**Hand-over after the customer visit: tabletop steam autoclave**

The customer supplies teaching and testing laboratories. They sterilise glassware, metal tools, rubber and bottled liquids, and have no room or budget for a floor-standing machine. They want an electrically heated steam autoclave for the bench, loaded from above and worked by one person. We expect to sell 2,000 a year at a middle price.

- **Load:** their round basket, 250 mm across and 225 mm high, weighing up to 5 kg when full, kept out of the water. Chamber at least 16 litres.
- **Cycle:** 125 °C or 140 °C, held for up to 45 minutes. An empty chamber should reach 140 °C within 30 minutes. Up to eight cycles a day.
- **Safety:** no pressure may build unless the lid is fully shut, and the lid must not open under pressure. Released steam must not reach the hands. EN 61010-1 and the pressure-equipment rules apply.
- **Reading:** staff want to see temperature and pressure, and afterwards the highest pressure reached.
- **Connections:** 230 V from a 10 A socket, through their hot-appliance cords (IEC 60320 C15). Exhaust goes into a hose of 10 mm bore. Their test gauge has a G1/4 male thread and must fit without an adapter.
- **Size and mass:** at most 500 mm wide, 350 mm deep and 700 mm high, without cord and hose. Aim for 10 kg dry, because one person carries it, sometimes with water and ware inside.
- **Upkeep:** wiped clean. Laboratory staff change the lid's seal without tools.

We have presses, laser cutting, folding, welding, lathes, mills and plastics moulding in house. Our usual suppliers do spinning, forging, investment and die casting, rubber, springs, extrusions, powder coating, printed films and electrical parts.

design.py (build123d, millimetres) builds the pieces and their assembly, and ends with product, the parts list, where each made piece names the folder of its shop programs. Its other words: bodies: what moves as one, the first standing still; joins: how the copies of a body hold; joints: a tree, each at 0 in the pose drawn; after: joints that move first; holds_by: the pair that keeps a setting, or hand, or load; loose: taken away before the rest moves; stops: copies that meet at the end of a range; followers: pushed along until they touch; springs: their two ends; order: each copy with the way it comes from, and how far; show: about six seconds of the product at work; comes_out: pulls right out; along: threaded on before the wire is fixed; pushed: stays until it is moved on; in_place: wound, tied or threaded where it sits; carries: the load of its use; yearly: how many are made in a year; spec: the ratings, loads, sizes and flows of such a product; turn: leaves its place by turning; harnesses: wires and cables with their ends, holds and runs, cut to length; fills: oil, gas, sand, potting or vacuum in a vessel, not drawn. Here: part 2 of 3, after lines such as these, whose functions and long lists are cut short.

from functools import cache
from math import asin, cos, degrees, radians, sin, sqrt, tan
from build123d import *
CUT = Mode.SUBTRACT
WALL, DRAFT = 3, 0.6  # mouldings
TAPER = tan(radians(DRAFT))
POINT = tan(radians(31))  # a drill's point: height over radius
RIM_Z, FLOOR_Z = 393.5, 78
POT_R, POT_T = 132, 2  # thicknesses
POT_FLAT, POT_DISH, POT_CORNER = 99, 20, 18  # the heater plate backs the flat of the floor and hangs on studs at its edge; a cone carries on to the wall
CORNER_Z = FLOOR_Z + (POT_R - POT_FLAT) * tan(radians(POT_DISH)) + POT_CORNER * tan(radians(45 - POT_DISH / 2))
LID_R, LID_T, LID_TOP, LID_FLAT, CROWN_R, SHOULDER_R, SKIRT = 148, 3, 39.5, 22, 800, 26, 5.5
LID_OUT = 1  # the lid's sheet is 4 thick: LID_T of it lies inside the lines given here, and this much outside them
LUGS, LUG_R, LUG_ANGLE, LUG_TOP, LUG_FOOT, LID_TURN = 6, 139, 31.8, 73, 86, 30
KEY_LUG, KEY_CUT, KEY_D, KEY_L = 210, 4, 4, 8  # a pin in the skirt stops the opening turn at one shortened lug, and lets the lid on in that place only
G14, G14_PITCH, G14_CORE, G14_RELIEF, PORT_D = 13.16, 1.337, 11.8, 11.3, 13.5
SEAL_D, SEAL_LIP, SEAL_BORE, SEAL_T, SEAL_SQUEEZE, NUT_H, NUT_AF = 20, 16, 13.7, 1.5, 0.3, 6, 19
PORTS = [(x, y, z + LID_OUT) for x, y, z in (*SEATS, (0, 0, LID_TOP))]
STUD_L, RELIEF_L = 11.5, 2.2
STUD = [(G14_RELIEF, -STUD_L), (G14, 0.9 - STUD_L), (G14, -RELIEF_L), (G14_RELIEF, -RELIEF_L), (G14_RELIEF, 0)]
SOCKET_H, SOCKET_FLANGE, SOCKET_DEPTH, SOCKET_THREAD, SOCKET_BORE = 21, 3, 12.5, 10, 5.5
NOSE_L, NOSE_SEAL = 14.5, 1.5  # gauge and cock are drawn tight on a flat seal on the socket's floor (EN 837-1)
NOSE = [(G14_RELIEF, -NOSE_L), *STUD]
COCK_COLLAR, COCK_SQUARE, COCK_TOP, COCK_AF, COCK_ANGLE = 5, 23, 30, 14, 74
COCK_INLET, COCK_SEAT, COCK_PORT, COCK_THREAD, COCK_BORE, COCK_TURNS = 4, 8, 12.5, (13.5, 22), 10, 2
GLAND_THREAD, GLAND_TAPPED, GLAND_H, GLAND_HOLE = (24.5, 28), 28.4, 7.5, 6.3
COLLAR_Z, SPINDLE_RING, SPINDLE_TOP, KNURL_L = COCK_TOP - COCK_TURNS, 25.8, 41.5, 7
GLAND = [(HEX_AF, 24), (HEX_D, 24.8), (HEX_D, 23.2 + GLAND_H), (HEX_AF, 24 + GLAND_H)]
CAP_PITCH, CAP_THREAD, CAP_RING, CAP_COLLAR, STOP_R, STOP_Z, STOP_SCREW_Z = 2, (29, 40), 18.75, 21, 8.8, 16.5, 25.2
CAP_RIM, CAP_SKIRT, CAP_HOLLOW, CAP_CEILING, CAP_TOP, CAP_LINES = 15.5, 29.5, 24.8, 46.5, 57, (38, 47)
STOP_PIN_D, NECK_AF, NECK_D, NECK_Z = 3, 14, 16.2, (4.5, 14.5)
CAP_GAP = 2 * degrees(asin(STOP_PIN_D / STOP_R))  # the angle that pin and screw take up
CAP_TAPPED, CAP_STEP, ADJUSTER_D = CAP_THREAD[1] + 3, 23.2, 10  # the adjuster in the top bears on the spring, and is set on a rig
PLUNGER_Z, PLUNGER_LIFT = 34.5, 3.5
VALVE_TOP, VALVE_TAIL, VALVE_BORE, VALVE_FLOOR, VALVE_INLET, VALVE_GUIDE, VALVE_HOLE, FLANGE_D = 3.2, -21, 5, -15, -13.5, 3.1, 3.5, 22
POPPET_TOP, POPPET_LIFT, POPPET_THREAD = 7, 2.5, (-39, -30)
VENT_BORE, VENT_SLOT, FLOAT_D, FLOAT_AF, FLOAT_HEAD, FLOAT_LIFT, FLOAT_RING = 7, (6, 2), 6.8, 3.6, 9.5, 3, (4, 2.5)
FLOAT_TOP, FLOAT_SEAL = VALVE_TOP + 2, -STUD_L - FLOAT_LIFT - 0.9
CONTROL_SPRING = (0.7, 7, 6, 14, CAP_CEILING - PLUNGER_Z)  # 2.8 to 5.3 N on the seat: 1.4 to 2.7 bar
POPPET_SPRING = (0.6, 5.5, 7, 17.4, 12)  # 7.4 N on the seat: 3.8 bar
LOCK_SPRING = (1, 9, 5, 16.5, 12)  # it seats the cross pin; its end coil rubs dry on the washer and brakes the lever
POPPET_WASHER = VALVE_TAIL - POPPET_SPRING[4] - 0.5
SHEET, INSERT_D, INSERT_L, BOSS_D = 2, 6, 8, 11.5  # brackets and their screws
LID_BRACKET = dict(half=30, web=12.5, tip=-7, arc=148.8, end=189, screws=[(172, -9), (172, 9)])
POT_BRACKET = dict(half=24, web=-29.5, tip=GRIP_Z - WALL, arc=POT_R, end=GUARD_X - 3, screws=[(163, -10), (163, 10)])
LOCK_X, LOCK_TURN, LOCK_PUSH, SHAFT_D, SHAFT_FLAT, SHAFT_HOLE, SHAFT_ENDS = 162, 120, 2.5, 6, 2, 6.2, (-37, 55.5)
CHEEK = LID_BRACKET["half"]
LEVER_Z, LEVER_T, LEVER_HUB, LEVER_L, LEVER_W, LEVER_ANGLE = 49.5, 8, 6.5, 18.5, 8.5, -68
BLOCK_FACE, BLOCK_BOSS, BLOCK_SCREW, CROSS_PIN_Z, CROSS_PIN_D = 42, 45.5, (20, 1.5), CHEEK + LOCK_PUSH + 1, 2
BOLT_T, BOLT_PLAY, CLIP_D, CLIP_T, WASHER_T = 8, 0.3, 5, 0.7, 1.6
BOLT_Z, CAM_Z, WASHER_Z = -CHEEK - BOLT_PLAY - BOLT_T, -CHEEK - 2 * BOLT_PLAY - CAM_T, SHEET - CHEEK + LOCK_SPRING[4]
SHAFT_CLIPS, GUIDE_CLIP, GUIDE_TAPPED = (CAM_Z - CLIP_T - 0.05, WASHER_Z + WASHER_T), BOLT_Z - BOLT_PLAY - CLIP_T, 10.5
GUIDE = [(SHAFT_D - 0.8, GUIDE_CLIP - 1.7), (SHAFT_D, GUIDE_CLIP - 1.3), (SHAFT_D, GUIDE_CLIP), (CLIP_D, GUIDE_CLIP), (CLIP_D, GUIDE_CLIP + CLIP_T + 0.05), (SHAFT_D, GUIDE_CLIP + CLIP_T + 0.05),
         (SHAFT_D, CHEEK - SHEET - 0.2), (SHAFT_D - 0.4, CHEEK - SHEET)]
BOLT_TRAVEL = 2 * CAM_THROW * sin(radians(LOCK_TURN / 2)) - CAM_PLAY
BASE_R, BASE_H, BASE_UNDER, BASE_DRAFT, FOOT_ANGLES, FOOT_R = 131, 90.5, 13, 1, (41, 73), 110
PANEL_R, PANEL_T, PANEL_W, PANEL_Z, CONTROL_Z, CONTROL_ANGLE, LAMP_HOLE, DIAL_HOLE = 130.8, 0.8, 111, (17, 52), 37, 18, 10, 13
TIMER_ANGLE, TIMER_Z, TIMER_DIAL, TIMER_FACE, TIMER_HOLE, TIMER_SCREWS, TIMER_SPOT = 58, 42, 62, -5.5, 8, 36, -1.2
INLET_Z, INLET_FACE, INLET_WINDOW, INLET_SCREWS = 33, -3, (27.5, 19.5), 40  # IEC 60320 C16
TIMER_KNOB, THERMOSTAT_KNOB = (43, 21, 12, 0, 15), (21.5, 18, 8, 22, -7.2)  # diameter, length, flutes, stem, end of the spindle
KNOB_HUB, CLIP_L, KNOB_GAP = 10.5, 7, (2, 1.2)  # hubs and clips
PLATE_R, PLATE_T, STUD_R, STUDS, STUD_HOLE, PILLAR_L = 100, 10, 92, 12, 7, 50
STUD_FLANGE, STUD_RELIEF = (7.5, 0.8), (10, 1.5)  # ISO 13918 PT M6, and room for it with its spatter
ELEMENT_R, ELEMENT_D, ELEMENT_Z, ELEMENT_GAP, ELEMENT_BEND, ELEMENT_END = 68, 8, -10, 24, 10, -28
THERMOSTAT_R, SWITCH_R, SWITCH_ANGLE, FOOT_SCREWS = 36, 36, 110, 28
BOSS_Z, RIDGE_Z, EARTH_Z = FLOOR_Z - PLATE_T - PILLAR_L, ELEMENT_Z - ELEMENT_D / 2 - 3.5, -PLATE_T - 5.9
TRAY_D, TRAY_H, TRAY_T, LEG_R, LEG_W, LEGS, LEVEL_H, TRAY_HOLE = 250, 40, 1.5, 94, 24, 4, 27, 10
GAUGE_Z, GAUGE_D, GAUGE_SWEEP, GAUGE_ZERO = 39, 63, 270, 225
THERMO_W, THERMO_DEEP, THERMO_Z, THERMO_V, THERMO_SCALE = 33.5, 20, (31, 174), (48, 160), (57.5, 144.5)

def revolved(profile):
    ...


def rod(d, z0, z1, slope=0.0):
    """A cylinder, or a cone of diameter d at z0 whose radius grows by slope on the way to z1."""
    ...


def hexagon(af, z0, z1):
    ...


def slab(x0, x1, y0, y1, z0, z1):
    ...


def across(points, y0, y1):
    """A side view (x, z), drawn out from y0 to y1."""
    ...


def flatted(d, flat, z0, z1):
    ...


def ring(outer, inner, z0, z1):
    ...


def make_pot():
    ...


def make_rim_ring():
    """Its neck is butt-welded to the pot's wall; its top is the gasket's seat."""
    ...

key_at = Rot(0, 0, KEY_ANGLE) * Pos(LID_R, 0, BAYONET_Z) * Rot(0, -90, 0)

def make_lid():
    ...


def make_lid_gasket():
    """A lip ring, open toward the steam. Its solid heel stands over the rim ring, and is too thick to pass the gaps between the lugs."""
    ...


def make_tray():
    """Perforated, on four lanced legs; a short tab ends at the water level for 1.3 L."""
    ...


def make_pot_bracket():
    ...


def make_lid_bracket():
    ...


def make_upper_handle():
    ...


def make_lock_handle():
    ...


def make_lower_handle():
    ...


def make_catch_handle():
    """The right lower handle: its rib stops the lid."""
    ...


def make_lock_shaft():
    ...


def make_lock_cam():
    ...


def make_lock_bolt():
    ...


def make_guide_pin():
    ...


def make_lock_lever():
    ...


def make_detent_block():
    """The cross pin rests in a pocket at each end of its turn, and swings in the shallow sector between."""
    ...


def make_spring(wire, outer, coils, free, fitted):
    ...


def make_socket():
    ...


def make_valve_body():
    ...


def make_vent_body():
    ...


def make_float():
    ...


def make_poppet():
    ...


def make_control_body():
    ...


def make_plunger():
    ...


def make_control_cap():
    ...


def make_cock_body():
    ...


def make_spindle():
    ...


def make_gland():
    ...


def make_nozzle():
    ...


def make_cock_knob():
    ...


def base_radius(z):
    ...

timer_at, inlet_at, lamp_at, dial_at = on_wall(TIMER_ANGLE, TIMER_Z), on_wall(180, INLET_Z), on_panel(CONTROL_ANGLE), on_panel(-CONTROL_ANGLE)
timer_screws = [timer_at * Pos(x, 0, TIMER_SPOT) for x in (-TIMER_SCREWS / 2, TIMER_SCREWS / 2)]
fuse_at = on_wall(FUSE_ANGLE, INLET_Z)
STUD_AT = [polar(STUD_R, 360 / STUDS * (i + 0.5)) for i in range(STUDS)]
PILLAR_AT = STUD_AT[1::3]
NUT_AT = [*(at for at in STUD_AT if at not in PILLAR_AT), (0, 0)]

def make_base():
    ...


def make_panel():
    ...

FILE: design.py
def make_base_seal():
    """It sits on the base's rim, and the pot's corner presses into it."""
    rim, centre, high = base_radius(BASE_H), CORNER_Z - BASE_H, 7.5
    corner = POT_CORNER - 0.9
    on_pot = lambda z: (POT_R - POT_CORNER + sqrt(corner**2 - (centre - z) ** 2), z)
    with BuildPart() as p:
        with BuildSketch(Plane.XZ) as s:
            with BuildLine():
                Polyline(on_pot(0), (rim, 0), (rim, -1), (rim + 2, -1), (rim + 2.8, 4), (rim + 1.5, high), on_pot(high))
                RadiusArc(on_pot(high), on_pot(0), corner)
            make_face()
            fillet(s.vertices().group_by(Axis.X)[-1], 5)
        revolve(axis=Axis.Z)
    return p.part


def knob(d, length, flutes, stem, seat):
    """A fluted shell whose hub holds a spring clip for a flatted spindle of 6; a groove over its edge marks its setting."""
    slope, mark = 0.035, 0.5
    floor = lambda z: (d / 2 - slope * z - mark, z)
    with BuildPart() as p:
        add(rod(d, 0, length, -slope))
        fillet(p.edges().group_by(Axis.Z)[-1], 1)
        with PolarLocations(d / 2 + d / 4 - 0.6, flutes, 90 + 180 / flutes):
            add(rod(d / 2, 3, length + 1, slope), mode=CUT)
        add(rod(d - 5.5, 0, length - 2.5, -slope), mode=CUT)
        add(rod(KNOB_HUB, -stem, length - 2, 0.01))
        add([rod(6.8, seat - CLIP_L, -stem, TAPER), flatted(6.6, 1.8, seat - CLIP_L, seat)], mode=CUT)
        with Locations((0, -0.8)):
            add(rod(4.2, seat, length - 2.5, -TAPER), mode=CUT)
        with Locations(Rot(0, 0, 90)):
            add(across([(d / 2 - 5, length), (d / 2 - 5, length - mark), floor(length - mark), floor(length / 3), (d, length / 3), (d, length)], -mark, mark), mode=CUT)
    return p.part


def make_timer_knob():
    return knob(*TIMER_KNOB)


def make_thermostat_knob():
    return knob(*THERMOSTAT_KNOB)


@cache
def make_element():
    """Bought: a tubular element with two legs and 6.3 tabs."""
    with BuildPart() as half:
        add(Solid.make_torus(ELEMENT_R, ELEMENT_D / 2, Plane((0, 0, ELEMENT_Z), x_dir=(0, -1, 0)), major_angle=180 - ELEMENT_GAP))
        with Locations(Rot(0, 0, 90 - ELEMENT_GAP) * Pos(ELEMENT_R, 0, ELEMENT_Z - ELEMENT_BEND)):
            add(Solid.make_torus(ELEMENT_BEND, ELEMENT_D / 2, Plane((0, 0, 0), x_dir=(0, 1, 0), z_dir=(1, 0, 0)), major_angle=90))
            leg = ELEMENT_END - ELEMENT_Z + ELEMENT_BEND
            add(rod(ELEMENT_D, leg, 0).moved(Location((0, ELEMENT_BEND))))
            add(slab(-3.15, 3.15, ELEMENT_BEND - 0.4, ELEMENT_BEND + 0.4, leg - 9, leg))
    with BuildPart() as p:
        add(half.part)
        mirror(about=Plane.YZ)
    return p.part


LEG_AT = (Rot(0, 0, 90 - ELEMENT_GAP) * Pos(ELEMENT_R, ELEMENT_BEND)).position
thermostat_at = Rot(0, 0, -CONTROL_ANGLE) * Pos(0, -THERMOSTAT_R, -PLATE_T)
switch_at = Rot(0, 0, SWITCH_ANGLE) * Pos(0, -SWITCH_R, -PLATE_T)
FOOT_SCREW_AT = [(at * Pos(x, 0)).position for at in (thermostat_at, switch_at) for x in (-FOOT_SCREWS / 2, FOOT_SCREWS / 2)]


def cast_plate(stock):
    """The heater plate as cast round its element, with stock on the face that meets the pot."""
    with BuildPart() as p:
        with BuildSketch(Plane.XZ) as s:
            Polygon((0, stock), (0, -PLATE_T), (ELEMENT_R - 9, -PLATE_T), (ELEMENT_R - 6, RIDGE_Z), (ELEMENT_R + 6, RIDGE_Z), (ELEMENT_R + 9, -PLATE_T),
                    (PLATE_R - PLATE_T / 20, -PLATE_T), (PLATE_R + stock / 20, stock), align=None)
            fillet(s.vertices().filter_by(lambda v: abs(v.X - ELEMENT_R) < 10), 3)
        revolve(axis=Axis.Z)
        for side in (1, -1):
            with Locations((side * LEG_AT.X, LEG_AT.Y)):
                add(rod(15, ELEMENT_Z - ELEMENT_BEND - 2, 1 - PLATE_T, 0.15))
    return p.part


def make_heater_plate():
    with BuildPart() as p:
        add(cast_plate(0))
        add(make_element(), mode=CUT)
        with Locations((0, 0), *STUD_AT):
            wide, deep = STUD_RELIEF
            add(revolved([(STUD_HOLE, -PLATE_T), (STUD_HOLE, -deep - (wide - STUD_HOLE) / 2 * POINT), (wide, -deep), (wide, 0)]), mode=CUT)
        with Locations(*FOOT_SCREW_AT):
            add(rod(4, 0, PLATE_T), mode=CUT)
    return p.part


# ---------------------------------------------------------------- bought units

def foot(thick):
    with BuildPart() as p:
        with BuildSketch():
            SlotOverall(FOOT_SCREWS + 10, 12)
            with Locations((-FOOT_SCREWS / 2, 0), (FOOT_SCREWS / 2, 0)):
                Circle(2.2, mode=CUT)
        extrude(amount=-thick)
    return p.part


DIAL_DROP = CONTROL_Z - FLOOR_Z + PLATE_T
DIAL_ROOT = THERMOSTAT_R + 13 - PANEL_R - PANEL_T


def make_thermostat():
    with BuildPart() as p:
        add([foot(1.5), slab(-9, 9, -13, 13, DIAL_DROP - 9, 0)])
        add([slab(x - 3.15, x + 3.15, 13, 22, z - 0.4, z + 0.4) for x, z in ((0, -22), (0, -34))])
        with Locations(Pos(0, -13, DIAL_DROP) * Rot(90, 0, 0)):
            add(rod(6.1, -12, 0), mode=CUT)
    return p.part


def spindle(z0, z1):
    with BuildPart() as p:
        add(rod(6, z0, z1))
        add(slab(-3, 3, 1.5, 3, z1 - 16, z1), mode=CUT)
    return p.part


def make_overheat_switch():
    with BuildPart() as p:
        add([foot(1.5), rod(16, 0, -12)])
        add([slab(x - 0.4, x + 0.4, -3.15, 3.15, -21, -12) for x in (-5, 5)])
    return p.part


TIMER_BACK, TIMER_TABS = TIMER_FACE - 24, {"timer in": 16, "timer out": 4, "timer frame": -8}


def make_timer():
    with BuildPart() as p:
        with BuildSketch(Plane.XY.offset(TIMER_FACE)):
            RectangleRounded(47, 47, 6)
        extrude(amount=TIMER_BACK - TIMER_FACE)
        add([slab(x - 0.4, x + 0.4, -11, -4.7, TIMER_BACK - 9, TIMER_BACK) for x in TIMER_TABS.values()])
        add(rod(6.1, TIMER_FACE - 12, TIMER_FACE), mode=CUT)
        with Locations((-TIMER_SCREWS / 2, 0), (TIMER_SCREWS / 2, 0)):
            add(rod(3, TIMER_FACE - 9, TIMER_FACE), mode=CUT)
    return p.part


def make_knob_clip():
    """A thin D of spring steel: barbs hold it in the hub, and it springs onto the spindle."""
    with BuildPart() as p:
        add(flatted(6.68, 1.84, -CLIP_L, 0))
        add(flatted(5.92, 1.46, -CLIP_L, 0), mode=CUT)
    return p.part


def make_fuse_holder():
    with BuildPart() as p:
        add(revolved([(11, -30), (11, -11), (12, -11), (12, 0), (15.5, 0), (15.5, 3), (11, 3), (11, 6)]))
        add([slab(-3.15, 3.15, y - 0.4, y + 0.4, -39, -30) for y in (-3.5, 3.5)])
        add(slab(-1, 1, 5, 6.9, -WALL, 0))  # key against turning
        add(slab(-0.6, 0.6, -6, 6, 4.5, 6), mode=CUT)
    return p.part


def make_lamp():
    return revolved([(8, -22), (8, -8), (LAMP_HOLE - 0.4, -7), (LAMP_HOLE + 0.8, -3.7), (LAMP_HOLE + 0.8, -3.2), (LAMP_HOLE - 0.1, -3.2), (LAMP_HOLE - 0.1, 0), (12, 0), (12, 1.2), (8, 1.5), (7, 3), (4, 4)])


INLET_PINS = {"L": (7, -2), "N": (-7, -2), "PE": (0, 2)}


def make_inlet():
    """IEC 60320 C16: pins 4 x 2, 14 apart, earth 4 off and longer, with the key for a hot-appliance plug."""
    with BuildPart() as p:
        with BuildSketch(Plane.XY.offset(INLET_FACE)):
            RectangleRounded(INLET_SCREWS + 10, 22, 5)
            with Locations((-INLET_SCREWS / 2, 0), (INLET_SCREWS / 2, 0)):
                Circle(1.7, mode=CUT)
        extrude(amount=3)
        with BuildSketch(Plane.XY.offset(INLET_FACE)):
            RectangleRounded(INLET_WINDOW[0] - 0.5, INLET_WINDOW[1] - 0.5, 1)
        extrude(amount=-17)
        with BuildSketch():
            Polygon((-12.2, -8.1), (-2, -8.1), (-2, -4.5), (2, -4.5), (2, -8.1), (12.2, -8.1), (12.2, 3.5), (7.5, 8.1), (-7.5, 8.1), (-12.2, 3.5), align=None)
        extrude(amount=-17, mode=CUT)
        for name, (x, y) in INLET_PINS.items():
            add([slab(x - 1, x + 1, y - 2, y + 2, -18, -1 if name == "PE" else -4), slab(x - 0.4, x + 0.4, y - 3.15, y + 3.15, -29, -19)])
    return p.part


def make_gauge_case():
    """Drawn about its dial, with z toward the front; G1/4 male below."""
    with BuildPart() as p:
        add(revolved([(GAUGE_D - 3, -13), (GAUGE_D, -11.5), (GAUGE_D, 6), (GAUGE_D + 1.5, 6), (GAUGE_D + 1.5, 12), (GAUGE_D - 3, 15)]))
        with Locations(Pos(0, -GAUGE_Z) * Rot(-90, 0, 0)):
            add([revolved([(5, -NOSE_L - 2), (5, -NOSE_L), *NOSE]), slab(-7, 7, -7, 7, -2, 10)])
            add(rod(3, -NOSE_L - 2, 5), mode=CUT)
        with Locations(*(Pos(0, 0, 9) * Rot(0, a, 0) for a in (90, -90))):  # bezel screws
            add(rod(4.5, GAUGE_D / 2, GAUGE_D / 2 + 2.5))
        add(revolved([(58, 6), (58, 13.5), (54, 13.5), (55, 15)]), mode=CUT)
        add(rod(2.1, 0, 6), mode=CUT)
    return p.part


def make_gauge_dial():
    with BuildPart() as p:
        add(ring(58, 4, 6, 7))
        with BuildSketch(Plane.XY.offset(7)):
            for r, count, every, sweep in ((23, 41, 10, GAUGE_SWEEP), (17.5, 30, 5, GAUGE_SWEEP)):  # bar, psi
                for i in range(count):
                    with Locations(Rot(0, 0, GAUGE_ZERO - sweep * i / (count - 1)) * Pos(r, 0)):
                        Rectangle(*((5, 1.2) if i % every == 0 else (2.8, 0.7)))
        extrude(amount=-0.8, mode=CUT)
        with Locations((-4.5, -14), (4.5, -14)):
            add(revolved([(3.5, 7), (2.5, 7.7)]))
    return p.part


def needle(z, tail):
    with BuildPart() as p:
        with BuildSketch(Plane.XY.offset(z)):
            Polygon((-10, -tail), (0, -1.3), (24, -0.3), (24, 0.3), (0, 1.3), (-10, tail), align=None)
            Circle(3)
        extrude(amount=0.6)
    return p.part


def make_pointer():
    with BuildPart() as p:
        add([needle(8.2, 2.2), rod(2, 0, 8.2)])
    return p.part


def make_drag_pointer():
    with BuildPart() as p:
        add([needle(10, 4), slab(12, 14, -1.6, -0.82, 8.2, 10.6), slab(12, 14, -1.6, 0, 10, 10.6), rod(5, 10.6, 12), rod(3, 12, 17)])
    return p.part


def make_drag_knob():
    with BuildPart() as p:
        add(revolved([(9, 13.5), (9, 15), (6, 16), (6, 19), (4, 20)]))
        add(rod(3, 13.5, 17), mode=CUT)
    return p.part


def make_thermometer_case():
    z0, z1 = THERMO_Z
    with BuildPart() as p:
        add([revolved([(7, -45), (8, -44), (8, -STUD_L), *STUD, (31, 0), (31, 2), (28, 3), (16, 3), (16, z0)]), hexagon(22, 3, 12)])
        with BuildSketch(Plane.XY.offset(z0)):
            RectangleRounded(THERMO_W, THERMO_DEEP, 2.5)
        extrude(amount=z1 - z0)
        fillet(p.edges().group_by(Axis.Z)[-1], 1.5)
        with BuildSketch(Plane.XY.offset(THERMO_V[0])):  # the V that carries the scale
            Polygon((1.5 - THERMO_W / 2, -THERMO_DEEP / 2), (THERMO_W / 2 - 1.5, -THERMO_DEEP / 2), (4.5, 0), (-4.5, 0), align=None)
            Circle(4.6)
        extrude(amount=THERMO_V[1] - THERMO_V[0], mode=CUT)
    return p.part


def make_thermometer_glass():
    low, high = THERMO_SCALE
    with BuildPart() as p:
        add(rod(9, *THERMO_V))
        add(rod(3, THERMO_V[0], high + 5), mode=CUT)
        with BuildSketch(Plane.YZ):
            for i in range(17):  # a mark every 10 degrees
                with Locations((-4.5, low + (high - low) * i / 16)):
                    Rectangle(1.2 if i % 2 else 3.2, 0.6)
        extrude(amount=5, both=True, mode=CUT)
    return p.part


def make_thermometer_column():
    return rod(3, THERMO_V[0], THERMO_SCALE[0] + 12)


def make_screw(d, length):
    head, high = {3: (5.6, 2.4), 4: (8, 3.1), 5: (9.5, 3.7), 6: (12, 4.6)}[d]
    return revolved([(0.8 * d, -length), (d, 0.12 * d - length), (d, 0), (head, 0), (head, 0.45 * high), (0.6 * head, high)])


def make_nut(d, af, high):
    with BuildPart() as p:
        add(hexagon(af, 0, high))
        add(rod(d, 0, high), mode=CUT)
    return p.part


def make_clip():
    with BuildPart() as p:
        add(ring(11, CLIP_D, 0, CLIP_T))
        add(slab(0, 11, -0.4 * CLIP_D, 0.4 * CLIP_D, 0, CLIP_T), mode=CUT)
    return p.part


def make_oring(bore, cord):
    return Solid.make_torus((bore + cord) / 2, cord / 2)


# ---------------------------------------------------------------- places

rim, floor, left = Pos(0, 0, RIM_Z), Pos(0, 0, FLOOR_Z), Rot(0, 0, 180)
sides = (rim, rim * left)
lock = rim * Pos(LOCK_X, 0, 0) * Rot(90, 0, 0)
ports = [rim * Pos(x, y, z + SEAL_T) for x, y, z in PORTS]
gauge_port, cock_port, control, vent, safety, thermometer = ports
socket_floor = Pos(0, 0, SOCKET_H - SOCKET_DEPTH)
in_socket = socket_floor * Pos(0, 0, NOSE_SEAL + NOSE_L)
cock = cock_port * in_socket * Rot(0, 0, COCK_ANGLE)
nozzle = cock * Pos(COCK_AF / 2, 0, COCK_PORT) * Rot(0, 90, 0)
gauge = gauge_port * in_socket * Pos(0, 0, GAUGE_Z) * Rot(90, 0, 0)
cap = control * Rot(0, 0, 90 - CAP_GAP / 2)
flip = Rot(180, 0, 0)
handle_screws = [side * Pos(x, y, b["web"] + rise) * flip for b, rise in ((POT_BRACKET, 0), (LID_BRACKET, -SHEET)) for side in sides for x, y in b["screws"]]
TIMER_SET, DIAL_SET = Rot(0, 0, 50), Rot(0, 0, 45)
knobs = [at * Pos(0, 0, gap) for at, gap in zip((timer_at * TIMER_SET, dial_at * DIAL_SET), KNOB_GAP)]

if __name__ == "__main__":
    stud = revolved([(6, -25), (6, -STUD_FLANGE[1]), (STUD_FLANGE[0], -STUD_FLANGE[1]), (STUD_FLANGE[0], 0.04)])
    m3_nut, m6_nut, port_nut, pillar = make_nut(3, 5.5, 2.4), make_nut(6, 10, 5.2), make_nut(G14, NUT_AF, NUT_H), make_nut(6, 10, PILLAR_L)
    pot_bracket, lid_bracket, insert, socket, socket_ring = make_pot_bracket(), make_lid_bracket(), ring(INSERT_D, 5, 0, -INSERT_L), make_socket(), ring(9.5, 5.2, 0, NOSE_SEAL)
    seal_ring, seal_lip, clip = ring(SEAL_D, SEAL_LIP, -SEAL_T, 0), ring(SEAL_LIP, SEAL_BORE, -SEAL_T - SEAL_SQUEEZE / 2, SEAL_SQUEEZE / 2), make_clip()
    m3, m4, m5, m6 = make_screw(3, 10), make_screw(4, 8), make_screw(5, 12), make_screw(6, 16)
    assembly = Compound(children=[
        rim * make_pot(),  # Pot-1
        rim * make_rim_ring(),  # Rim ring-1
        *[side * pot_bracket for side in sides],  # Pot bracket
        *[floor * Pos(*at) * stud for at in [*STUD_AT, (0, 0)]],  # Weld stud
        floor * make_heater_plate(),  # Heater plate-1
        floor * make_element(),  # Heating element-1
        *[floor * Pos(*at, -PLATE_T) * flip * m6_nut for at in NUT_AT],  # Plate nut
        floor * Pos(0, 0, EARTH_Z) * ring(11, 6.4, 0, 0.7),  # Earth washer-1
        floor * Pos(0, 0, EARTH_Z - 0.8) * flip * m6_nut,  # Earth nut-1
        *[Pos(*at, BOSS_Z) * pillar for at in PILLAR_AT],  # Pillar
        floor * thermostat_at * make_thermostat(),  # Thermostat-1
        dial_at * DIAL_SET * spindle(DIAL_ROOT - 12, -6),  # Thermostat spindle-1
        floor * switch_at * make_overheat_switch(),  # Overheat switch-1
        *[floor * Pos(at.X, at.Y, at.Z - 1.5) * flip * m4 for at in FOOT_SCREW_AT],  # Thermostat screw
        Location() * make_base(),  # Base-1
        Pos(0, 0, BASE_H) * make_base_seal(),  # Base seal-1
        *[Pos(*at, BOSS_Z - 4) * flip * m6 for at in PILLAR_AT],  # Base screw
        Location() * make_panel(),  # Panel-1
        lamp_at * make_lamp(),  # Lamp-1
        timer_at * make_timer(),  # Timer-1
        timer_at * TIMER_SET * spindle(TIMER_FACE - 12, 17),  # Timer spindle-1
        *[at * m3 for at in timer_screws],  # Timer screw
        knobs[0] * make_timer_knob(),  # Timer knob-1
        knobs[1] * make_thermostat_knob(),  # Thermostat knob-1
        *[at * Pos(0, 0, sizes[-1]) * make_knob_clip() for at, sizes in zip(knobs, (TIMER_KNOB, THERMOSTAT_KNOB))],  # Knob clip
        fuse_at * make_fuse_holder(),  # Fuse holder-1
        fuse_at * Pos(0, 0, -WALL - 0.25) * flip * Rot(0, 0, 30) * make_nut(12, 15, 4),  # Fuse nut-1
        inlet_at * make_inlet(),  # Mains inlet-1
        *[inlet_at * Pos(x, 0) * m3 for x in (-INLET_SCREWS / 2, INLET_SCREWS / 2)],  # Inlet screw
        *[inlet_at * Pos(x, 0, INLET_FACE - WALL) * flip * Rot(0, 0, 30) * m3_nut for x in (-INLET_SCREWS / 2, INLET_SCREWS / 2)],  # Inlet nut
        rim * make_catch_handle(),  # Catch handle-1
        rim * left * make_lower_handle(),  # Lower handle-1
        *[at * Pos(0, 0, -SHEET) * insert for at in handle_screws],  # Insert
        *[at * m5 for at in handle_screws],  # Handle screw
        floor * Pos(0, 0, POT_T + TRAY_H) * make_tray(),  # Tray-1
        rim * make_lid(),  # Lid-1
        rim * make_lid_gasket(),  # Lid gasket-1
        rim * key_at * rod(KEY_D, 0, KEY_L),  # Key pin-1
        *[side * lid_bracket for side in sides],  # Lid bracket
        rim * make_lock_handle(),  # Lock handle-1
        rim * left * make_upper_handle(),  # Upper handle-1
        lock * make_lock_shaft(),  # Lock shaft-1
        lock * Pos(0, 6, CROSS_PIN_Z) * Rot(90, 0, 0) * rod(CROSS_PIN_D + 0.04, 0, 12),  # Cross pin-1
        lock * Pos(0, 0, CAM_Z) * make_lock_cam(),  # Lock cam-1
        lock * Pos(0, 0, BOLT_Z) * make_lock_bolt(),  # Lock bolt-1
        lock * Pos(*BLOCK_SCREW) * make_guide_pin(),  # Guide pin-1
        lock * Pos(0, 0, WASHER_Z) * ring(12, 6.4, 0, WASHER_T),  # Lock washer-1
        *[lock * Pos(*at) * Rot(0, 0, 90) * clip for at in [*((0, 0, z) for z in SHAFT_CLIPS), (*BLOCK_SCREW, GUIDE_CLIP)]],  # Lock clip
        lock * Pos(0, 0, SHEET - CHEEK) * make_spring(*LOCK_SPRING),  # Lock spring-1
        lock * make_detent_block(),  # Detent block-1
        lock * Pos(*BLOCK_SCREW, BLOCK_FACE - 3) * make_screw(3, 20),  # Block screw-1
        lock * Pos(0, 0, LEVER_Z) * make_lock_lever(),  # Lock lever-1
        *[at * seal_ring for at in ports],  # Seal ring
        *[at * seal_lip for at in ports],  # Seal lip
        *[at * Pos(0, 0, -SEAL_T - LID_OUT - LID_T - NUT_H) * port_nut for at in ports],  # Port nut
        vent * make_vent_body(),  # Vent body-1
        vent * make_float(),  # Float-1
        vent * Pos(0, 0, FLOAT_SEAL) * make_oring(*FLOAT_RING),  # Float O-ring-1
        safety * make_valve_body(),  # Steam valve body-1
        safety * make_poppet(),  # Poppet-1
        safety * Pos(0, 0, VALVE_TAIL - POPPET_SPRING[4]) * make_spring(*POPPET_SPRING),  # Poppet spring-1
        safety * Pos(0, 0, POPPET_WASHER) * ring(7, 3.2, 0, 0.5),  # Poppet washer-1
        safety * Pos(0, 0, POPPET_WASHER) * flip * make_nut(3, 5.5, 3.3),  # Poppet nut-1
        control * make_control_body(),  # Control valve body-1
        control * Pos(0, STOP_R, STOP_Z) * ring(STOP_PIN_D + 0.04, 1.8, 0, 10),  # Stop pin-1
        control * Pos(0, 0, CAP_RING) * make_oring(22, 1.5),  # Cap O-ring-1
        control * make_plunger(),  # Plunger-1
        control * Pos(0, 0, PLUNGER_Z) * make_spring(*CONTROL_SPRING),  # Control spring-1
        cap * make_control_cap(),  # Control cap-1
        cap * Pos(0, 0, CAP_CEILING + 10) * revolved([(8.8, -10), (ADJUSTER_D, -9.4), (ADJUSTER_D, 0)]).cut(hexagon(5, -3.9, 0)),  # Adjuster-1
        cap * Pos(CAP_SKIRT / 2, 0, STOP_SCREW_Z) * Rot(0, 90, 0) * make_screw(3, 6),  # Cap screw-1
        *[at * Rot(0, 0, 20) * socket for at in (gauge_port, cock_port)],  # Socket
        *[at * socket_floor * socket_ring for at in (gauge_port, cock_port)],  # Socket seal
        cock * make_cock_body(),  # Cock body-1
        nozzle * make_nozzle(),  # Hose nozzle-1
        cock * make_spindle(),  # Cock spindle-1
        cock * Pos(0, 0, SPINDLE_RING) * make_oring(7.5, 1.5),  # Spindle O-ring-1
        cock * make_gland(),  # Gland-1
        cock * Pos(0, 0, COCK_SQUARE) * make_cock_knob(),  # Cock knob-1
        gauge * make_gauge_case(),  # Gauge case-1
        gauge * make_gauge_dial(),  # Gauge dial-1
        gauge * ring(58, 3.1, 12, 13.5),  # Gauge window-1
        gauge * Rot(0, 0, GAUGE_ZERO) * make_pointer(),  # Gauge pointer-1
        gauge * Rot(0, 0, GAUGE_ZERO) * make_drag_pointer(),  # Drag pointer-1
        gauge * make_drag_knob(),  # Drag knob-1
        thermometer * make_thermometer_case(),  # Thermometer case-1
        thermometer * make_thermometer_glass(),  # Thermometer glass-1
        thermometer * make_thermometer_column(),  # Thermometer column-1
    ])


# ---------------------------------------------------------------- product

def made(name, material, finish, **more):
    return name, dict(folder=name.lower().replace(" ", "_"), material=material, finish=finish, **more)


def bought(name, what, **more):
    return name, dict(bought=what, **more)


def thread(male, d, pitch, z0, z1, x=0, y=0):
    return {"male": male, "d": d, "pitch": pitch, "from": [x, y, z0], "to": [x, y, z1]}


def copies(name, first, last):
    return [f"{name}-{i}" for i in range(first, last + 1)]


def spot(place, x=0, y=0, z=0):
    return [round(v, 3) for v in (place * Pos(x, y, z)).position]


def way(place, x=0, y=0, z=1):
    return [round(v, 4) for v in (place * Pos(x, y, z)).position - place.position]


def put(names, direction, travel=40, **more):
    return {"put": names.split(", ") if isinstance(names, str) else names, "from": direction, "travel": travel, **more}


X, Y, Z, BACK_X, FRONT, BELOW = [1, 0, 0], [0, 1, 0], [0, 0, 1], [-1, 0, 0], [0, -1, 0], [0, 0, -1]
S316, S304, BRASS, PBT, NYLON, SPRING = "stainless steel 316L", "stainless steel 304", "brass C360", "PBT-GF30", "PA6-GF30", "stainless spring steel 301"
STEEL, WHITE, BLACK = "stainless steel", "#f2f2f0 plastic", "black plastic"
A2, A4 = dict(material=S304, finish=STEEL), dict(material=S316, finish=STEEL)
G14_STUD = thread(True, G14, G14_PITCH, -STUD_L, -RELIEF_L)
SEAL = f"bonded seal {SEAL_BORE} x {SEAL_D} x {SEAL_T} for G1/4, stainless 316 and EPDM"
GAUGE, THERMOMETER = "pressure gauge 63, 0-4 bar, G1/4, with drag pointer", "V-form glass thermometer 0-160 C, G1/4"
FUSE = "panel fuse holder 5 x 20, 250 V 10 A, with fuse T8A H"
TIMER, THERMOSTAT = "clockwork timer switch 60 min with hold position, 250 V 16 A", "adjustable bimetal thermostat 120-165 C, 250 V 10 A"

pieces = dict([
    made("Pot", S316, "polished stainless steel"),
    made("Rim ring", S316, "polished stainless steel"),
    made("Lid", S316, "polished stainless steel"),
    made("Lid gasket", "silicone", "#d8d8d0 rubber"),
    made("Tray", S304, STEEL),
    made("Pot bracket", S304, STEEL),
    made("Lid bracket", S304, STEEL),
    *(made(name, PBT, WHITE) for name in ("Upper handle", "Lock handle", "Lower handle", "Catch handle")),
    *(made(name, S304, STEEL) for name in ("Lock shaft", "Lock cam", "Lock bolt")),
    made("Guide pin", S304, STEEL, threads=[thread(False, 3, 0.5, GUIDE[-1][1], GUIDE[-1][1] - GUIDE_TAPPED)]),
    *(made(name, SPRING, STEEL) for name in ("Lock spring", "Poppet spring", "Control spring")),
    made("Lock lever", NYLON, "#f01810 plastic"),
    made("Detent block", "BMC", "#d9d2c3 plastic"),
    *(made(name, S316, STEEL, threads=[G14_STUD]) for name in ("Vent body", "Steam valve body")),
    made("Float", "aluminium 6061-T6", "aluminium"),
    made("Poppet", S316, STEEL, threads=[thread(True, 3, 0.5, *POPPET_THREAD)]),
    made("Control valve body", S316, STEEL, threads=[G14_STUD, thread(True, 14, CAP_PITCH, *CAP_THREAD)]),
    made("Plunger", S316, STEEL),
    made("Control cap", S304, STEEL, threads=[thread(False, 14, CAP_PITCH, CAP_THREAD[0], CAP_TAPPED), thread(False, ADJUSTER_D, 1.5, CAP_CEILING, CAP_TOP)]),
    made("Socket", S316, STEEL, threads=[G14_STUD, thread(False, G14, G14_PITCH, SOCKET_H, SOCKET_H - SOCKET_THREAD)]),
    made("Cock body", S316, "polished stainless steel", threads=[G14_STUD, thread(True, 14, 1, *GLAND_THREAD), thread(False, 8, 1, *COCK_THREAD)]),
    made("Hose nozzle", S316, "polished stainless steel"),
    made("Cock spindle", S316, STEEL, threads=[thread(True, 8, 1, COCK_THREAD[0] + 0.5, COCK_THREAD[1])]),
    made("Gland", BRASS, "nickel", threads=[thread(False, 14, 1, GLAND[0][1], GLAND_TAPPED)]),
    *(made(name, NYLON, BLACK) for name in ("Cock knob", "Timer knob", "Thermostat knob")),
    made("Base", PBT + " V0", WHITE),
    made("Base seal", "silicone", "#efebdf rubber"),
    made("Panel", "PC", "#c4c6d0 plastic"),
    made("Heater plate", "aluminium A356", "aluminium"),
    bought("Heating element", "tubular heating element 230 V 1300 W, 8 mm, for casting in", grams=110, **A2),
    bought("Thermostat", THERMOSTAT, finish="zinc steel", grams=35),
    bought("Thermostat spindle", THERMOSTAT, finish="zinc steel", grams=18),
    bought("Overheat switch", "bimetal thermal cut-out 190 C, 250 V 10 A", finish="#e8e4da plastic", material="steatite", grams=8),
    bought("Timer", TIMER, finish="zinc steel", grams=90, threads=[thread(False, 3, 0.5, TIMER_FACE, TIMER_FACE - 9, x) for x in (-TIMER_SCREWS / 2, TIMER_SCREWS / 2)]),
    bought("Timer spindle", TIMER, finish="zinc steel", grams=7),
    bought("Lamp", "snap-in neon indicator lamp 230 V 0.3 W, red, with leads", finish="#b01820 plastic", material="PC", grams=4),
    bought("Mains inlet", "IEC 60320 C16 inlet, 250 V 10 A", finish=BLACK, material=NYLON, grams=12),
    bought("Gauge case", GAUGE, finish="chrome", grams=110, threads=[{**G14_STUD, "from": [0, -GAUGE_Z - STUD_L, 0], "to": [0, -GAUGE_Z - RELIEF_L, 0]}]),
    bought("Gauge dial", GAUGE, finish="#d5d8da paint", grams=5),
    bought("Gauge window", GAUGE, finish="clear", material="glass", grams=10),
    bought("Gauge pointer", GAUGE, finish="black paint", grams=0.3),
    bought("Drag pointer", GAUGE, finish="#c02830 paint", grams=0.3, threads=[thread(True, 3, 0.5, 13.5, 17)]),
    bought("Drag knob", GAUGE, finish="brass", grams=2, threads=[thread(False, 3, 0.5, 13.5, 17)]),
    bought("Thermometer case", THERMOMETER, finish="aluminium", grams=160, threads=[G14_STUD]),
    bought("Thermometer glass", THERMOMETER, finish="clear", material="glass", grams=10),
    bought("Thermometer column", THERMOMETER, finish="#3038a0 plastic", grams=0.2),
    bought("Weld stud", "weld stud ISO 13918 PT M6x25 A2", threads=[thread(True, 6, 1, -1, -25)], **A2),
    bought("Pillar", f"hexagon spacer M6 x {PILLAR_L}, female both ends, A2", threads=[thread(False, 6, 1, 0, PILLAR_L)], **A2),
    bought("Port nut", "lock nut G1/4 A4", threads=[thread(False, G14, G14_PITCH, 0, NUT_H)], **A4),
    bought("Poppet nut", "all-metal lock nut DIN 980 M3 A4", threads=[thread(False, 3, 0.5, 0, 3.3)], **A4),
    bought("Key pin", f"ISO2338 {KEY_D}x{KEY_L} A4", **A4),
    bought("Seal ring", SEAL, **A4),
    bought("Seal lip", SEAL, material="rubber EPDM", finish="black rubber"),
    *(bought(name, what, **A2) for name, what in {
        "Plate nut": "ISO4032 M6", "Earth nut": "ISO4032 M6", "Earth washer": "toothed lock washer DIN 6798 A6.4", "Inlet nut": "ISO4032 M3", "Thermostat screw": "ISO7045 M4x8", "Base screw": "ISO7045 M6x16",
        "Timer screw": "ISO7045 M3x10", "Inlet screw": "ISO7045 M3x10", "Block screw": "ISO7045 M3x20 with locking patch",
        "Cap screw": "ISO7045 M3x6 with locking patch", "Adjuster": "ISO4026 M10x10 with locking patch", "Handle screw": "ISO7045 M5x12 with locking patch",
        "Lock clip": f"DIN6799 {CLIP_D}", "Lock washer": "ISO7089 M6", "Poppet washer": "ISO7089 M3"}.items()),
    bought("Socket seal", "flat gauge seal DIN 16258 G1/4, PTFE", material="PTFE", finish="white plastic"),
    bought("Cross pin", "grooved pin ISO 8742 2x12, stainless", **A2),
    bought("Stop pin", "slotted spring pin ISO 8752 3x10, stainless", material=SPRING, finish=STEEL),
    bought("Knob clip", "barbed spring clip for a knob on a D-shaft 6 x 4.5", material="spring steel", finish="blackened steel", flexible=True),
    bought("Fuse holder", FUSE, finish=BLACK, material=PBT, grams=6, threads=[thread(True, 12, 1, 0, -11)]),
    bought("Fuse nut", "panel nut M12x1", finish=BLACK, material=NYLON, threads=[thread(False, 12, 1, 0, 4)]),
    bought("Insert", f"INSERT M5x{INSERT_L}"),
    *(bought(name, f"ORING {size} EPDM", material="rubber EPDM", finish="black rubber") for name, size in {"Float O-ring": "%gx%g" % FLOAT_RING, "Cap O-ring": "22x1.5", "Spindle O-ring": "7.5x1.5"}.items()),
])

GAUGE_FIXED, GAUGE_DRAG = ["Gauge case-1", "Gauge dial-1", "Gauge window-1"], ["Drag pointer-1", "Drag knob-1"]
THERMOMETER_PARTS = ["Thermometer case-1", "Thermometer glass-1", "Thermometer column-1"]
CAP_TURN, TIMER_TURN, TIMER_HOLD, DIAL_TURN, LID_LIFT, TRAY_LIFT = round(360 - CAP_GAP, 1), 300, 30, 270, 120, RIM_Z - FLOOR_Z + 10
TEST_BAR = 4.1  # the vessel's rating, which the safety valve keeps it under
heater = floor * Pos(0, 0, ELEMENT_END - 9)


def tab(copy, place, at, out):
    return {"on": copy, "by": "spade 6.3", "at": spot(place, *at), "out": way(place, *out)}


ends = {
    **{name: tab("Mains inlet-1", inlet_at, (*at, -29), BELOW) for name, at in INLET_PINS.items()},
    **{name: tab("Timer-1", timer_at, (x, -7.85, TIMER_BACK - 9), BELOW) for name, x in TIMER_TABS.items()},
    "fuse in": tab("Fuse holder-1", fuse_at, (0, 3.5, -39), BELOW), "fuse out": tab("Fuse holder-1", fuse_at, (0, -3.5, -39), BELOW),
    "switch in": tab("Overheat switch-1", floor * switch_at, (-5, 0, -21), BELOW), "switch out": tab("Overheat switch-1", floor * switch_at, (5, 0, -21), BELOW),
    "stat in": tab("Thermostat-1", floor * thermostat_at, (0, 22, -22), Y), "stat out": tab("Thermostat-1", floor * thermostat_at, (0, 22, -34), Y),
    "heat in": tab("Heating element-1", heater, (-LEG_AT.X, LEG_AT.Y, 0), BELOW), "heat out": tab("Heating element-1", heater, (LEG_AT.X, LEG_AT.Y, 0), BELOW),
    "lamp": {"on": "Lamp-1", "by": "lead", "at": spot(lamp_at, z=-22), "out": way(lamp_at, *BELOW), "row": way(lamp_at, *X), "pitch": 3.5},
    "earth": {"on": f"Weld stud-{STUDS + 1}", "by": "ring M6", "at": spot(floor, z=EARTH_Z), "out": Y, "row": BELOW},
}
LIVE, NEUTRAL, EARTH, AMPS = "1 mm2 brown silicone", "1 mm2 blue silicone", "1 mm2 green-yellow silicone", 5.7
LOCK_DRAG = ["Lock spring-1", ["Lock spring-1", "Lock washer-1"], ["Lock bolt-1", "Lock cam-1"]]


def act(name, joint, start, end, grip, at, by, curve, source="worked"):
    return {"act": name, "joint": joint, "from": start, "to": end, "grip": grip, "at": at, "hold": "Lower handle-1", "by": by, "curve": curve, "source": source}


def harness(name, runs, wires, after="Thermostat screw-1", holds=None):
    used = {step for run in runs for step in run if isinstance(step, str)}
    return {"name": name, "after": after, "ends": {k: v for k, v in ends.items() if k in used}, "holds": holds or {}, "runs": runs, "wires": wires}


product = {
    "name": "Tabletop steam autoclave 18 L",
    "yearly": 2000,
    "pieces": pieces,

    "bodies": {
        "frame": ["Base-1"],
        "lid": ["Lid-1", "Lid gasket-1", "Key pin-1", *copies("Lid bracket", 1, 2), "Lock handle-1", "Upper handle-1", *copies("Insert", 5, 8), *copies("Handle screw", 5, 8), "Detent block-1", "Block screw-1",
                "Lock spring-1", "Guide pin-1", "Lock clip-3", *copies("Seal ring", 1, 6), *copies("Seal lip", 1, 6), *copies("Port nut", 1, 6), "Vent body-1", "Steam valve body-1",
                "Poppet spring-1", "Control valve body-1", "Stop pin-1", "Cap O-ring-1", "Control spring-1", *copies("Socket", 1, 2), *copies("Socket seal", 1, 2),
                "Cock body-1", "Hose nozzle-1", "Gland-1", *GAUGE_FIXED, *THERMOMETER_PARTS],
        "lock": ["Lock shaft-1", "Cross pin-1", "Lock cam-1", "Lock washer-1", *copies("Lock clip", 1, 2), "Lock lever-1"], "bolt": ["Lock bolt-1"],
        "vent": ["Float-1", "Float O-ring-1"], "safety": ["Poppet-1", "Poppet washer-1", "Poppet nut-1"], "plunger": ["Plunger-1"], "cap": ["Control cap-1", "Cap screw-1", "Adjuster-1"],
        "cock": ["Cock spindle-1", "Spindle O-ring-1", "Cock knob-1"], "pointer": ["Gauge pointer-1"], "drag": GAUGE_DRAG,
        "timer": ["Timer spindle-1", "Timer knob-1", "Knob clip-1"], "thermostat": ["Thermostat spindle-1", "Thermostat knob-1", "Knob clip-2"], "tray": ["Tray-1"],
    },
    "joins": [
        *([name, "Pot-1", "weld"] for name in [*copies("Weld stud", 1, STUDS + 1), *copies("Pot bracket", 1, 2)]),  # studs by capacitor discharge, brackets by TIG
        ["Rim ring-1", "Pot-1", "weld"],  # TIG butt weld all round, fully penetrated
        *([name, "Lid-1", "weld"] for name in ["Key pin-1", *copies("Lid bracket", 1, 2)]),  # TIG; the weld fills the key pin's hole, in which the pin lies 1 deep
        ["Heater plate-1", "Heating element-1", "overmould"],  # the plate is cast round the element
        *([f"Insert-{2 * i + j}", name, "press"] for i, name in enumerate(("Catch handle-1", "Lower handle-1", "Lock handle-1", "Upper handle-1")) for j in (1, 2)),  # knurled, and melted in
        ["Panel-1", "Base-1", "glue"],  # self-adhesive film
        ["Lamp-1", "Base-1", "snap"],
        *(join for i, name in ((1, "Timer"), (2, "Thermostat")) for join in ([f"Knob clip-{i}", f"{name} knob-1", "press"], [f"Knob clip-{i}", f"{name} spindle-1", "clamp"])),  # barbs in the hub, spring grip on the spindle
        ["Lid gasket-1", "Lid-1", "press"],  # sprung in behind the lugs, and pulled out by hand
        ["Cross pin-1", "Lock shaft-1", "press"], ["Stop pin-1", "Control valve body-1", "press"],  # drawn as fitted, without their grooves and slot
        ["Lock lever-1", "Lock shaft-1", "press"], ["Cock knob-1", "Cock spindle-1", "press"],  # on knurls that are cut but not drawn
        ["Hose nozzle-1", "Cock body-1", "solder"],  # silver solder
    ],
    "joints": [
        {"name": "lid", "type": "turn-slide", "on": "frame", "moves": "lid", "at": spot(rim), "axis": Z, "range": {"slide": [0, LID_LIFT], "turn": [0, LID_TURN]},
         "after": {"lock.turn": LOCK_TURN, "lid.turn": LID_TURN}, "comes_out": True, "holds_by": "hand"},  # the hand holds it when lifted; gasket drag and bolt hold it shut
        {"name": "lock", "type": "turn-slide", "on": "lid", "moves": "lock", "at": spot(lock), "axis": Y, "range": {"turn": [0, LOCK_TURN], "slide": [0, LOCK_PUSH]},
         "after": {"lock.slide": LOCK_PUSH}, "holds_by": ["Cross pin-1", "Detent block-1"]},  # the push is needed only to leave a pocket
        {"name": "bolt", "type": "slide", "on": "lid", "moves": "bolt", "at": spot(lock, *BLOCK_SCREW, BOLT_Z + BOLT_T / 2), "axis": X, "range": [0, round(BOLT_TRAVEL, 2)]},
        {"name": "vent", "type": "slide", "on": "lid", "moves": "vent", "at": spot(vent), "axis": Z, "range": [0, FLOAT_LIFT], "holds_by": "load"},
        {"name": "safety", "type": "slide", "on": "lid", "moves": "safety", "at": spot(safety), "axis": Z, "range": [0, POPPET_LIFT]},
        {"name": "plunger", "type": "slide", "on": "lid", "moves": "plunger", "at": spot(control), "axis": Z, "range": [0, PLUNGER_LIFT], "holds_by": "load"},  # it floats between steam and spring
        {"name": "cap", "type": "screw", "on": "lid", "moves": "cap", "at": spot(control), "axis": BELOW, "pitch": CAP_PITCH, "range": [0, CAP_TURN], "holds_by": ["Cap O-ring-1", "Control cap-1"]},  # the O-ring is a light brake, and seals nothing
        {"name": "cock", "type": "screw", "on": "lid", "moves": "cock", "at": spot(cock), "axis": Z, "pitch": 1, "range": [0, 360 * COCK_TURNS], "holds_by": ["Spindle O-ring-1", "Cock body-1"]},
        {"name": "pointer", "type": "hinge", "on": "lid", "moves": "pointer", "at": spot(gauge), "axis": Y, "range": [0, GAUGE_SWEEP], "holds_by": "load"},  # the gauge's Bourdon tube
        {"name": "drag", "type": "hinge", "on": "lid", "moves": "drag", "at": spot(gauge), "axis": Y, "range": [0, GAUGE_SWEEP], "holds_by": ["Drag pointer-1", "Gauge window-1"]},  # a friction washer in the bought gauge
        {"name": "timer", "type": "hinge", "on": "frame", "moves": "timer", "at": spot(timer_at), "axis": way(timer_at, *BELOW), "range": [-TIMER_HOLD, TIMER_TURN], "holds_by": ["Timer spindle-1", "Timer-1"]},  # it stays only in the hold position; wound, the clockwork runs it back
        {"name": "thermostat", "type": "hinge", "on": "frame", "moves": "thermostat", "at": spot(dial_at), "axis": way(dial_at, *BELOW), "range": [45 - DIAL_TURN, 45], "holds_by": ["Thermostat spindle-1", "Thermostat-1"]},
        {"name": "tray", "type": "slide", "on": "frame", "moves": "tray", "at": spot(floor), "axis": Z, "range": [0, 250], "loose": True, "after": {"lid.slide": LID_LIFT}},  # with the lid laid aside it lifts right out
    ],
    "stops": [
        {"joint": "lid.turn", "at": 0, "between": ["Detent block-1", "Catch handle-1"]},
        {"joint": "lid.turn", "at": LID_TURN, "between": ["Key pin-1", "Rim ring-1"]},
        *({"joint": "lock.turn", "at": at, "between": ["Cross pin-1", "Detent block-1"]} for at in (0, LOCK_TURN)),
        {"joint": "lock.slide", "at": 0, "between": ["Cross pin-1", "Detent block-1"]},
        {"joint": "lock.slide", "at": LOCK_PUSH, "between": ["Cross pin-1", "Lid bracket-1"]},
        {"joint": "vent", "at": 0, "between": ["Float-1", "Vent body-1"]},
        {"joint": "vent", "at": FLOAT_LIFT, "between": ["Float O-ring-1", "Vent body-1"]},
        {"joint": "safety", "at": 0, "between": ["Poppet-1", "Steam valve body-1"]},
        {"joint": "safety", "at": POPPET_LIFT, "between": ["Poppet-1", "Upper handle-1"]},
        {"joint": "plunger", "at": 0, "between": ["Plunger-1", "Control valve body-1"]},
        {"joint": "plunger", "at": PLUNGER_LIFT, "between": ["Plunger-1", "Adjuster-1"]},
        *({"joint": "cap", "at": at, "between": ["Cap screw-1", "Stop pin-1"]} for at in (0, CAP_TURN)),
        {"joint": "cock", "at": 0, "between": ["Cock spindle-1", "Cock body-1"]},
        {"joint": "cock", "at": 360 * COCK_TURNS, "between": ["Cock spindle-1", "Gland-1"]},
    ],
    "followers": [
        {"joint": "bolt", "between": ["Lock bolt-1", "Lock cam-1"], "pushed": True},
        {"joint": "drag", "between": ["Drag pointer-1", "Gauge pointer-1"], "pushed": True},
    ],
    "springs": [
        {"copy": "Lock spring-1", "from": ["lid", spot(lock, z=SHEET - CHEEK)], "to": ["lock", spot(lock, z=WASHER_Z)]},
        {"copy": "Poppet spring-1", "from": ["safety", spot(safety, z=VALVE_TAIL - POPPET_SPRING[4])], "to": ["lid", spot(safety, z=VALVE_TAIL)]},
        {"copy": "Control spring-1", "from": ["plunger", spot(control, z=PLUNGER_Z)], "to": ["cap", spot(control, z=CAP_CEILING)]},
    ],
    "order": [  # "opened": the O-rings are stretched on and the lid gasket is folded in
        put("Pot-1", Z), put("Rim ring-1", Z), put(copies("Weld stud", 1, STUDS + 1), BELOW), put("Pot bracket-1", X), put("Pot bracket-2", BACK_X),
        {"group": "heater", "steps": [put("Heating element-1", Z), put("Heater plate-1", Z)]}, put("@heater", BELOW),
        put([*copies("Plate nut", 1, len(NUT_AT)), *copies("Pillar", 1, 4)], BELOW),
        put("Thermostat-1, Thermostat spindle-1, Overheat switch-1", BELOW), put(copies("Thermostat screw", 1, 4), BELOW), put("Earth washer-1", BELOW),
        {"group": "base", "steps": [
            put("Base-1", Z), put("Panel-1", FRONT), put("Lamp-1", way(lamp_at)), put("Timer-1, Timer spindle-1", way(timer_at, *BELOW)), put(copies("Timer screw", 1, 2), way(timer_at)),
            put("Fuse holder-1", way(fuse_at), 50), put("Fuse nut-1", way(fuse_at, *BELOW)),
            put("Mains inlet-1", way(inlet_at)), put(copies("Inlet screw", 1, 2), way(inlet_at)), put(copies("Inlet nut", 1, 2), way(inlet_at, *BELOW), 15), put("Base seal-1", Z)]},
        put("Earth nut-1", BELOW),  # over the earth lead's ring, while the wired base stands beside the upturned pot
        put("@base", BELOW, 100), put(copies("Base screw", 1, 4), BELOW),
        *(step for i, name, at in ((1, "Timer", timer_at), (2, "Thermostat", dial_at)) for step in (
            {"group": f"knob {i}", "steps": [put(f"{name} knob-1", Z), put(f"Knob clip-{i}", way(at, *BELOW))]}, put(f"@knob {i}", way(at)))),
        *(step for i, name, out in ((0, "Catch handle-1", X), (1, "Lower handle-1", BACK_X)) for step in (
            {"group": f"grip {i + 1}", "steps": [put(name, Z), put(copies("Insert", 2 * i + 1, 2 * i + 2), BELOW)]}, put(f"@grip {i + 1}", out, 80))),
        put(copies("Handle screw", 1, 4), BELOW), put("Tray-1", Z, TRAY_LIFT),
        {"group": "lid", "steps": [
            put("Lid-1", Z), put("Key pin-1", way(key_at, *BELOW), 15), put("Lid bracket-1", X), put("Lid bracket-2", BACK_X),
            *(put(f"Seal ring-{i}, Seal lip-{i}", Z) for i in range(1, len(PORTS) + 1)),
            {"group": "vent", "steps": [put("Vent body-1", Z), put("Float-1", Z), {"put": ["Float O-ring-1"], "in_place": "opened"}]}, put("@vent", Z),
            {"group": "safety", "steps": [put("Steam valve body-1", Z), put("Poppet-1", Z, 50), put("Poppet spring-1", BELOW), put("Poppet washer-1", BELOW), put("Poppet nut-1", BELOW)]}, put("@safety", Z, 50),
            {"group": "control", "steps": [put("Control valve body-1", Z), put("Stop pin-1", Z), {"put": ["Cap O-ring-1"], "in_place": "opened"}, put("Plunger-1", Z, 50), put("Control spring-1", Z),
                                           put("Control cap-1", Z, 50), put("Cap screw-1", way(cap, *X), 15), put("Adjuster-1", Z)]},
            put("@control", Z), put(copies("Socket", 1, 2), Z), put(copies("Port nut", 1, 5), BELOW), put(copies("Socket seal", 1, 2), Z),
            {"group": "shaft", "steps": [put("Lock shaft-1", Z), put("Cross pin-1", Z, 15)]},
            put("Lock washer-1", BELOW), put("Lock spring-1", BELOW), put("Lock bolt-1", X), put("@shaft", FRONT, 80), put("Lock cam-1", Y), put(copies("Lock clip", 1, 2), BELOW, 15),
            put("Guide pin-1", Y, 80), put("Lock clip-3", BELOW, 15), put("Detent block-1", FRONT), put("Block screw-1", FRONT),
            *(step for i, name, out in ((2, "Lock handle-1", Z), (3, "Upper handle-1", BACK_X)) for step in (
                {"group": f"grip {i + 1}", "steps": [put(name, Z), put(copies("Insert", 2 * i + 1, 2 * i + 2), BELOW)]}, put(f"@grip {i + 1}", out, 110))),
            put(copies("Handle screw", 5, 8), BELOW), put("Lock lever-1", FRONT),
            {"group": "spindle", "steps": [put("Cock spindle-1", Z), {"put": ["Spindle O-ring-1"], "in_place": "opened"}]},
            {"group": "cock", "steps": [put("Cock body-1", Z), put("Hose nozzle-1", way(nozzle)), put("@spindle", Z), put("Gland-1", Z), put("Cock knob-1", Z)]},
            put("@cock", Z), put([*GAUGE_FIXED, "Gauge pointer-1", *GAUGE_DRAG], Z), put(THERMOMETER_PARTS, Z, 70), put("Port nut-6", BELOW, 50), {"put": ["Lid gasket-1"], "in_place": "opened"}]},
        put("@lid", Z, LID_LIFT, turn={"at": spot(rim), "axis": Z, "angle": LID_TURN}),
    ],
    "show": [
        {"move": {"timer": 200, "cap": CAP_TURN}, "seconds": 0.8}, {"light": True, "seconds": 0.2}, {"move": {"vent": FLOAT_LIFT}, "seconds": 0.2}, {"move": {"pointer": 180}, "seconds": 0.8},
        {"move": {"plunger": 1}, "seconds": 0.2}, {"move": {"plunger": 0, "timer": 0, "cock": 360 * COCK_TURNS, "pointer": 0}, "seconds": 1}, {"light": False, "seconds": 0.1}, {"move": {"vent": 0}, "seconds": 0.2},
        {"move": {"lock.slide": LOCK_PUSH}, "seconds": 0.3}, {"move": {"lock.turn": LOCK_TURN}, "seconds": 0.6}, {"move": {"lock.slide": 0}, "seconds": 0.2},
        {"move": {"lid.turn": LID_TURN}, "seconds": 0.8}, {"move": {"lid.slide": LID_LIFT}, "seconds": 1},
    ],
    "carries": [{"on": ["Tray-1"], "newtons": 60}],
    "fills": [{"in": "Pot-1", "of": "water", "litres": 1.3}],
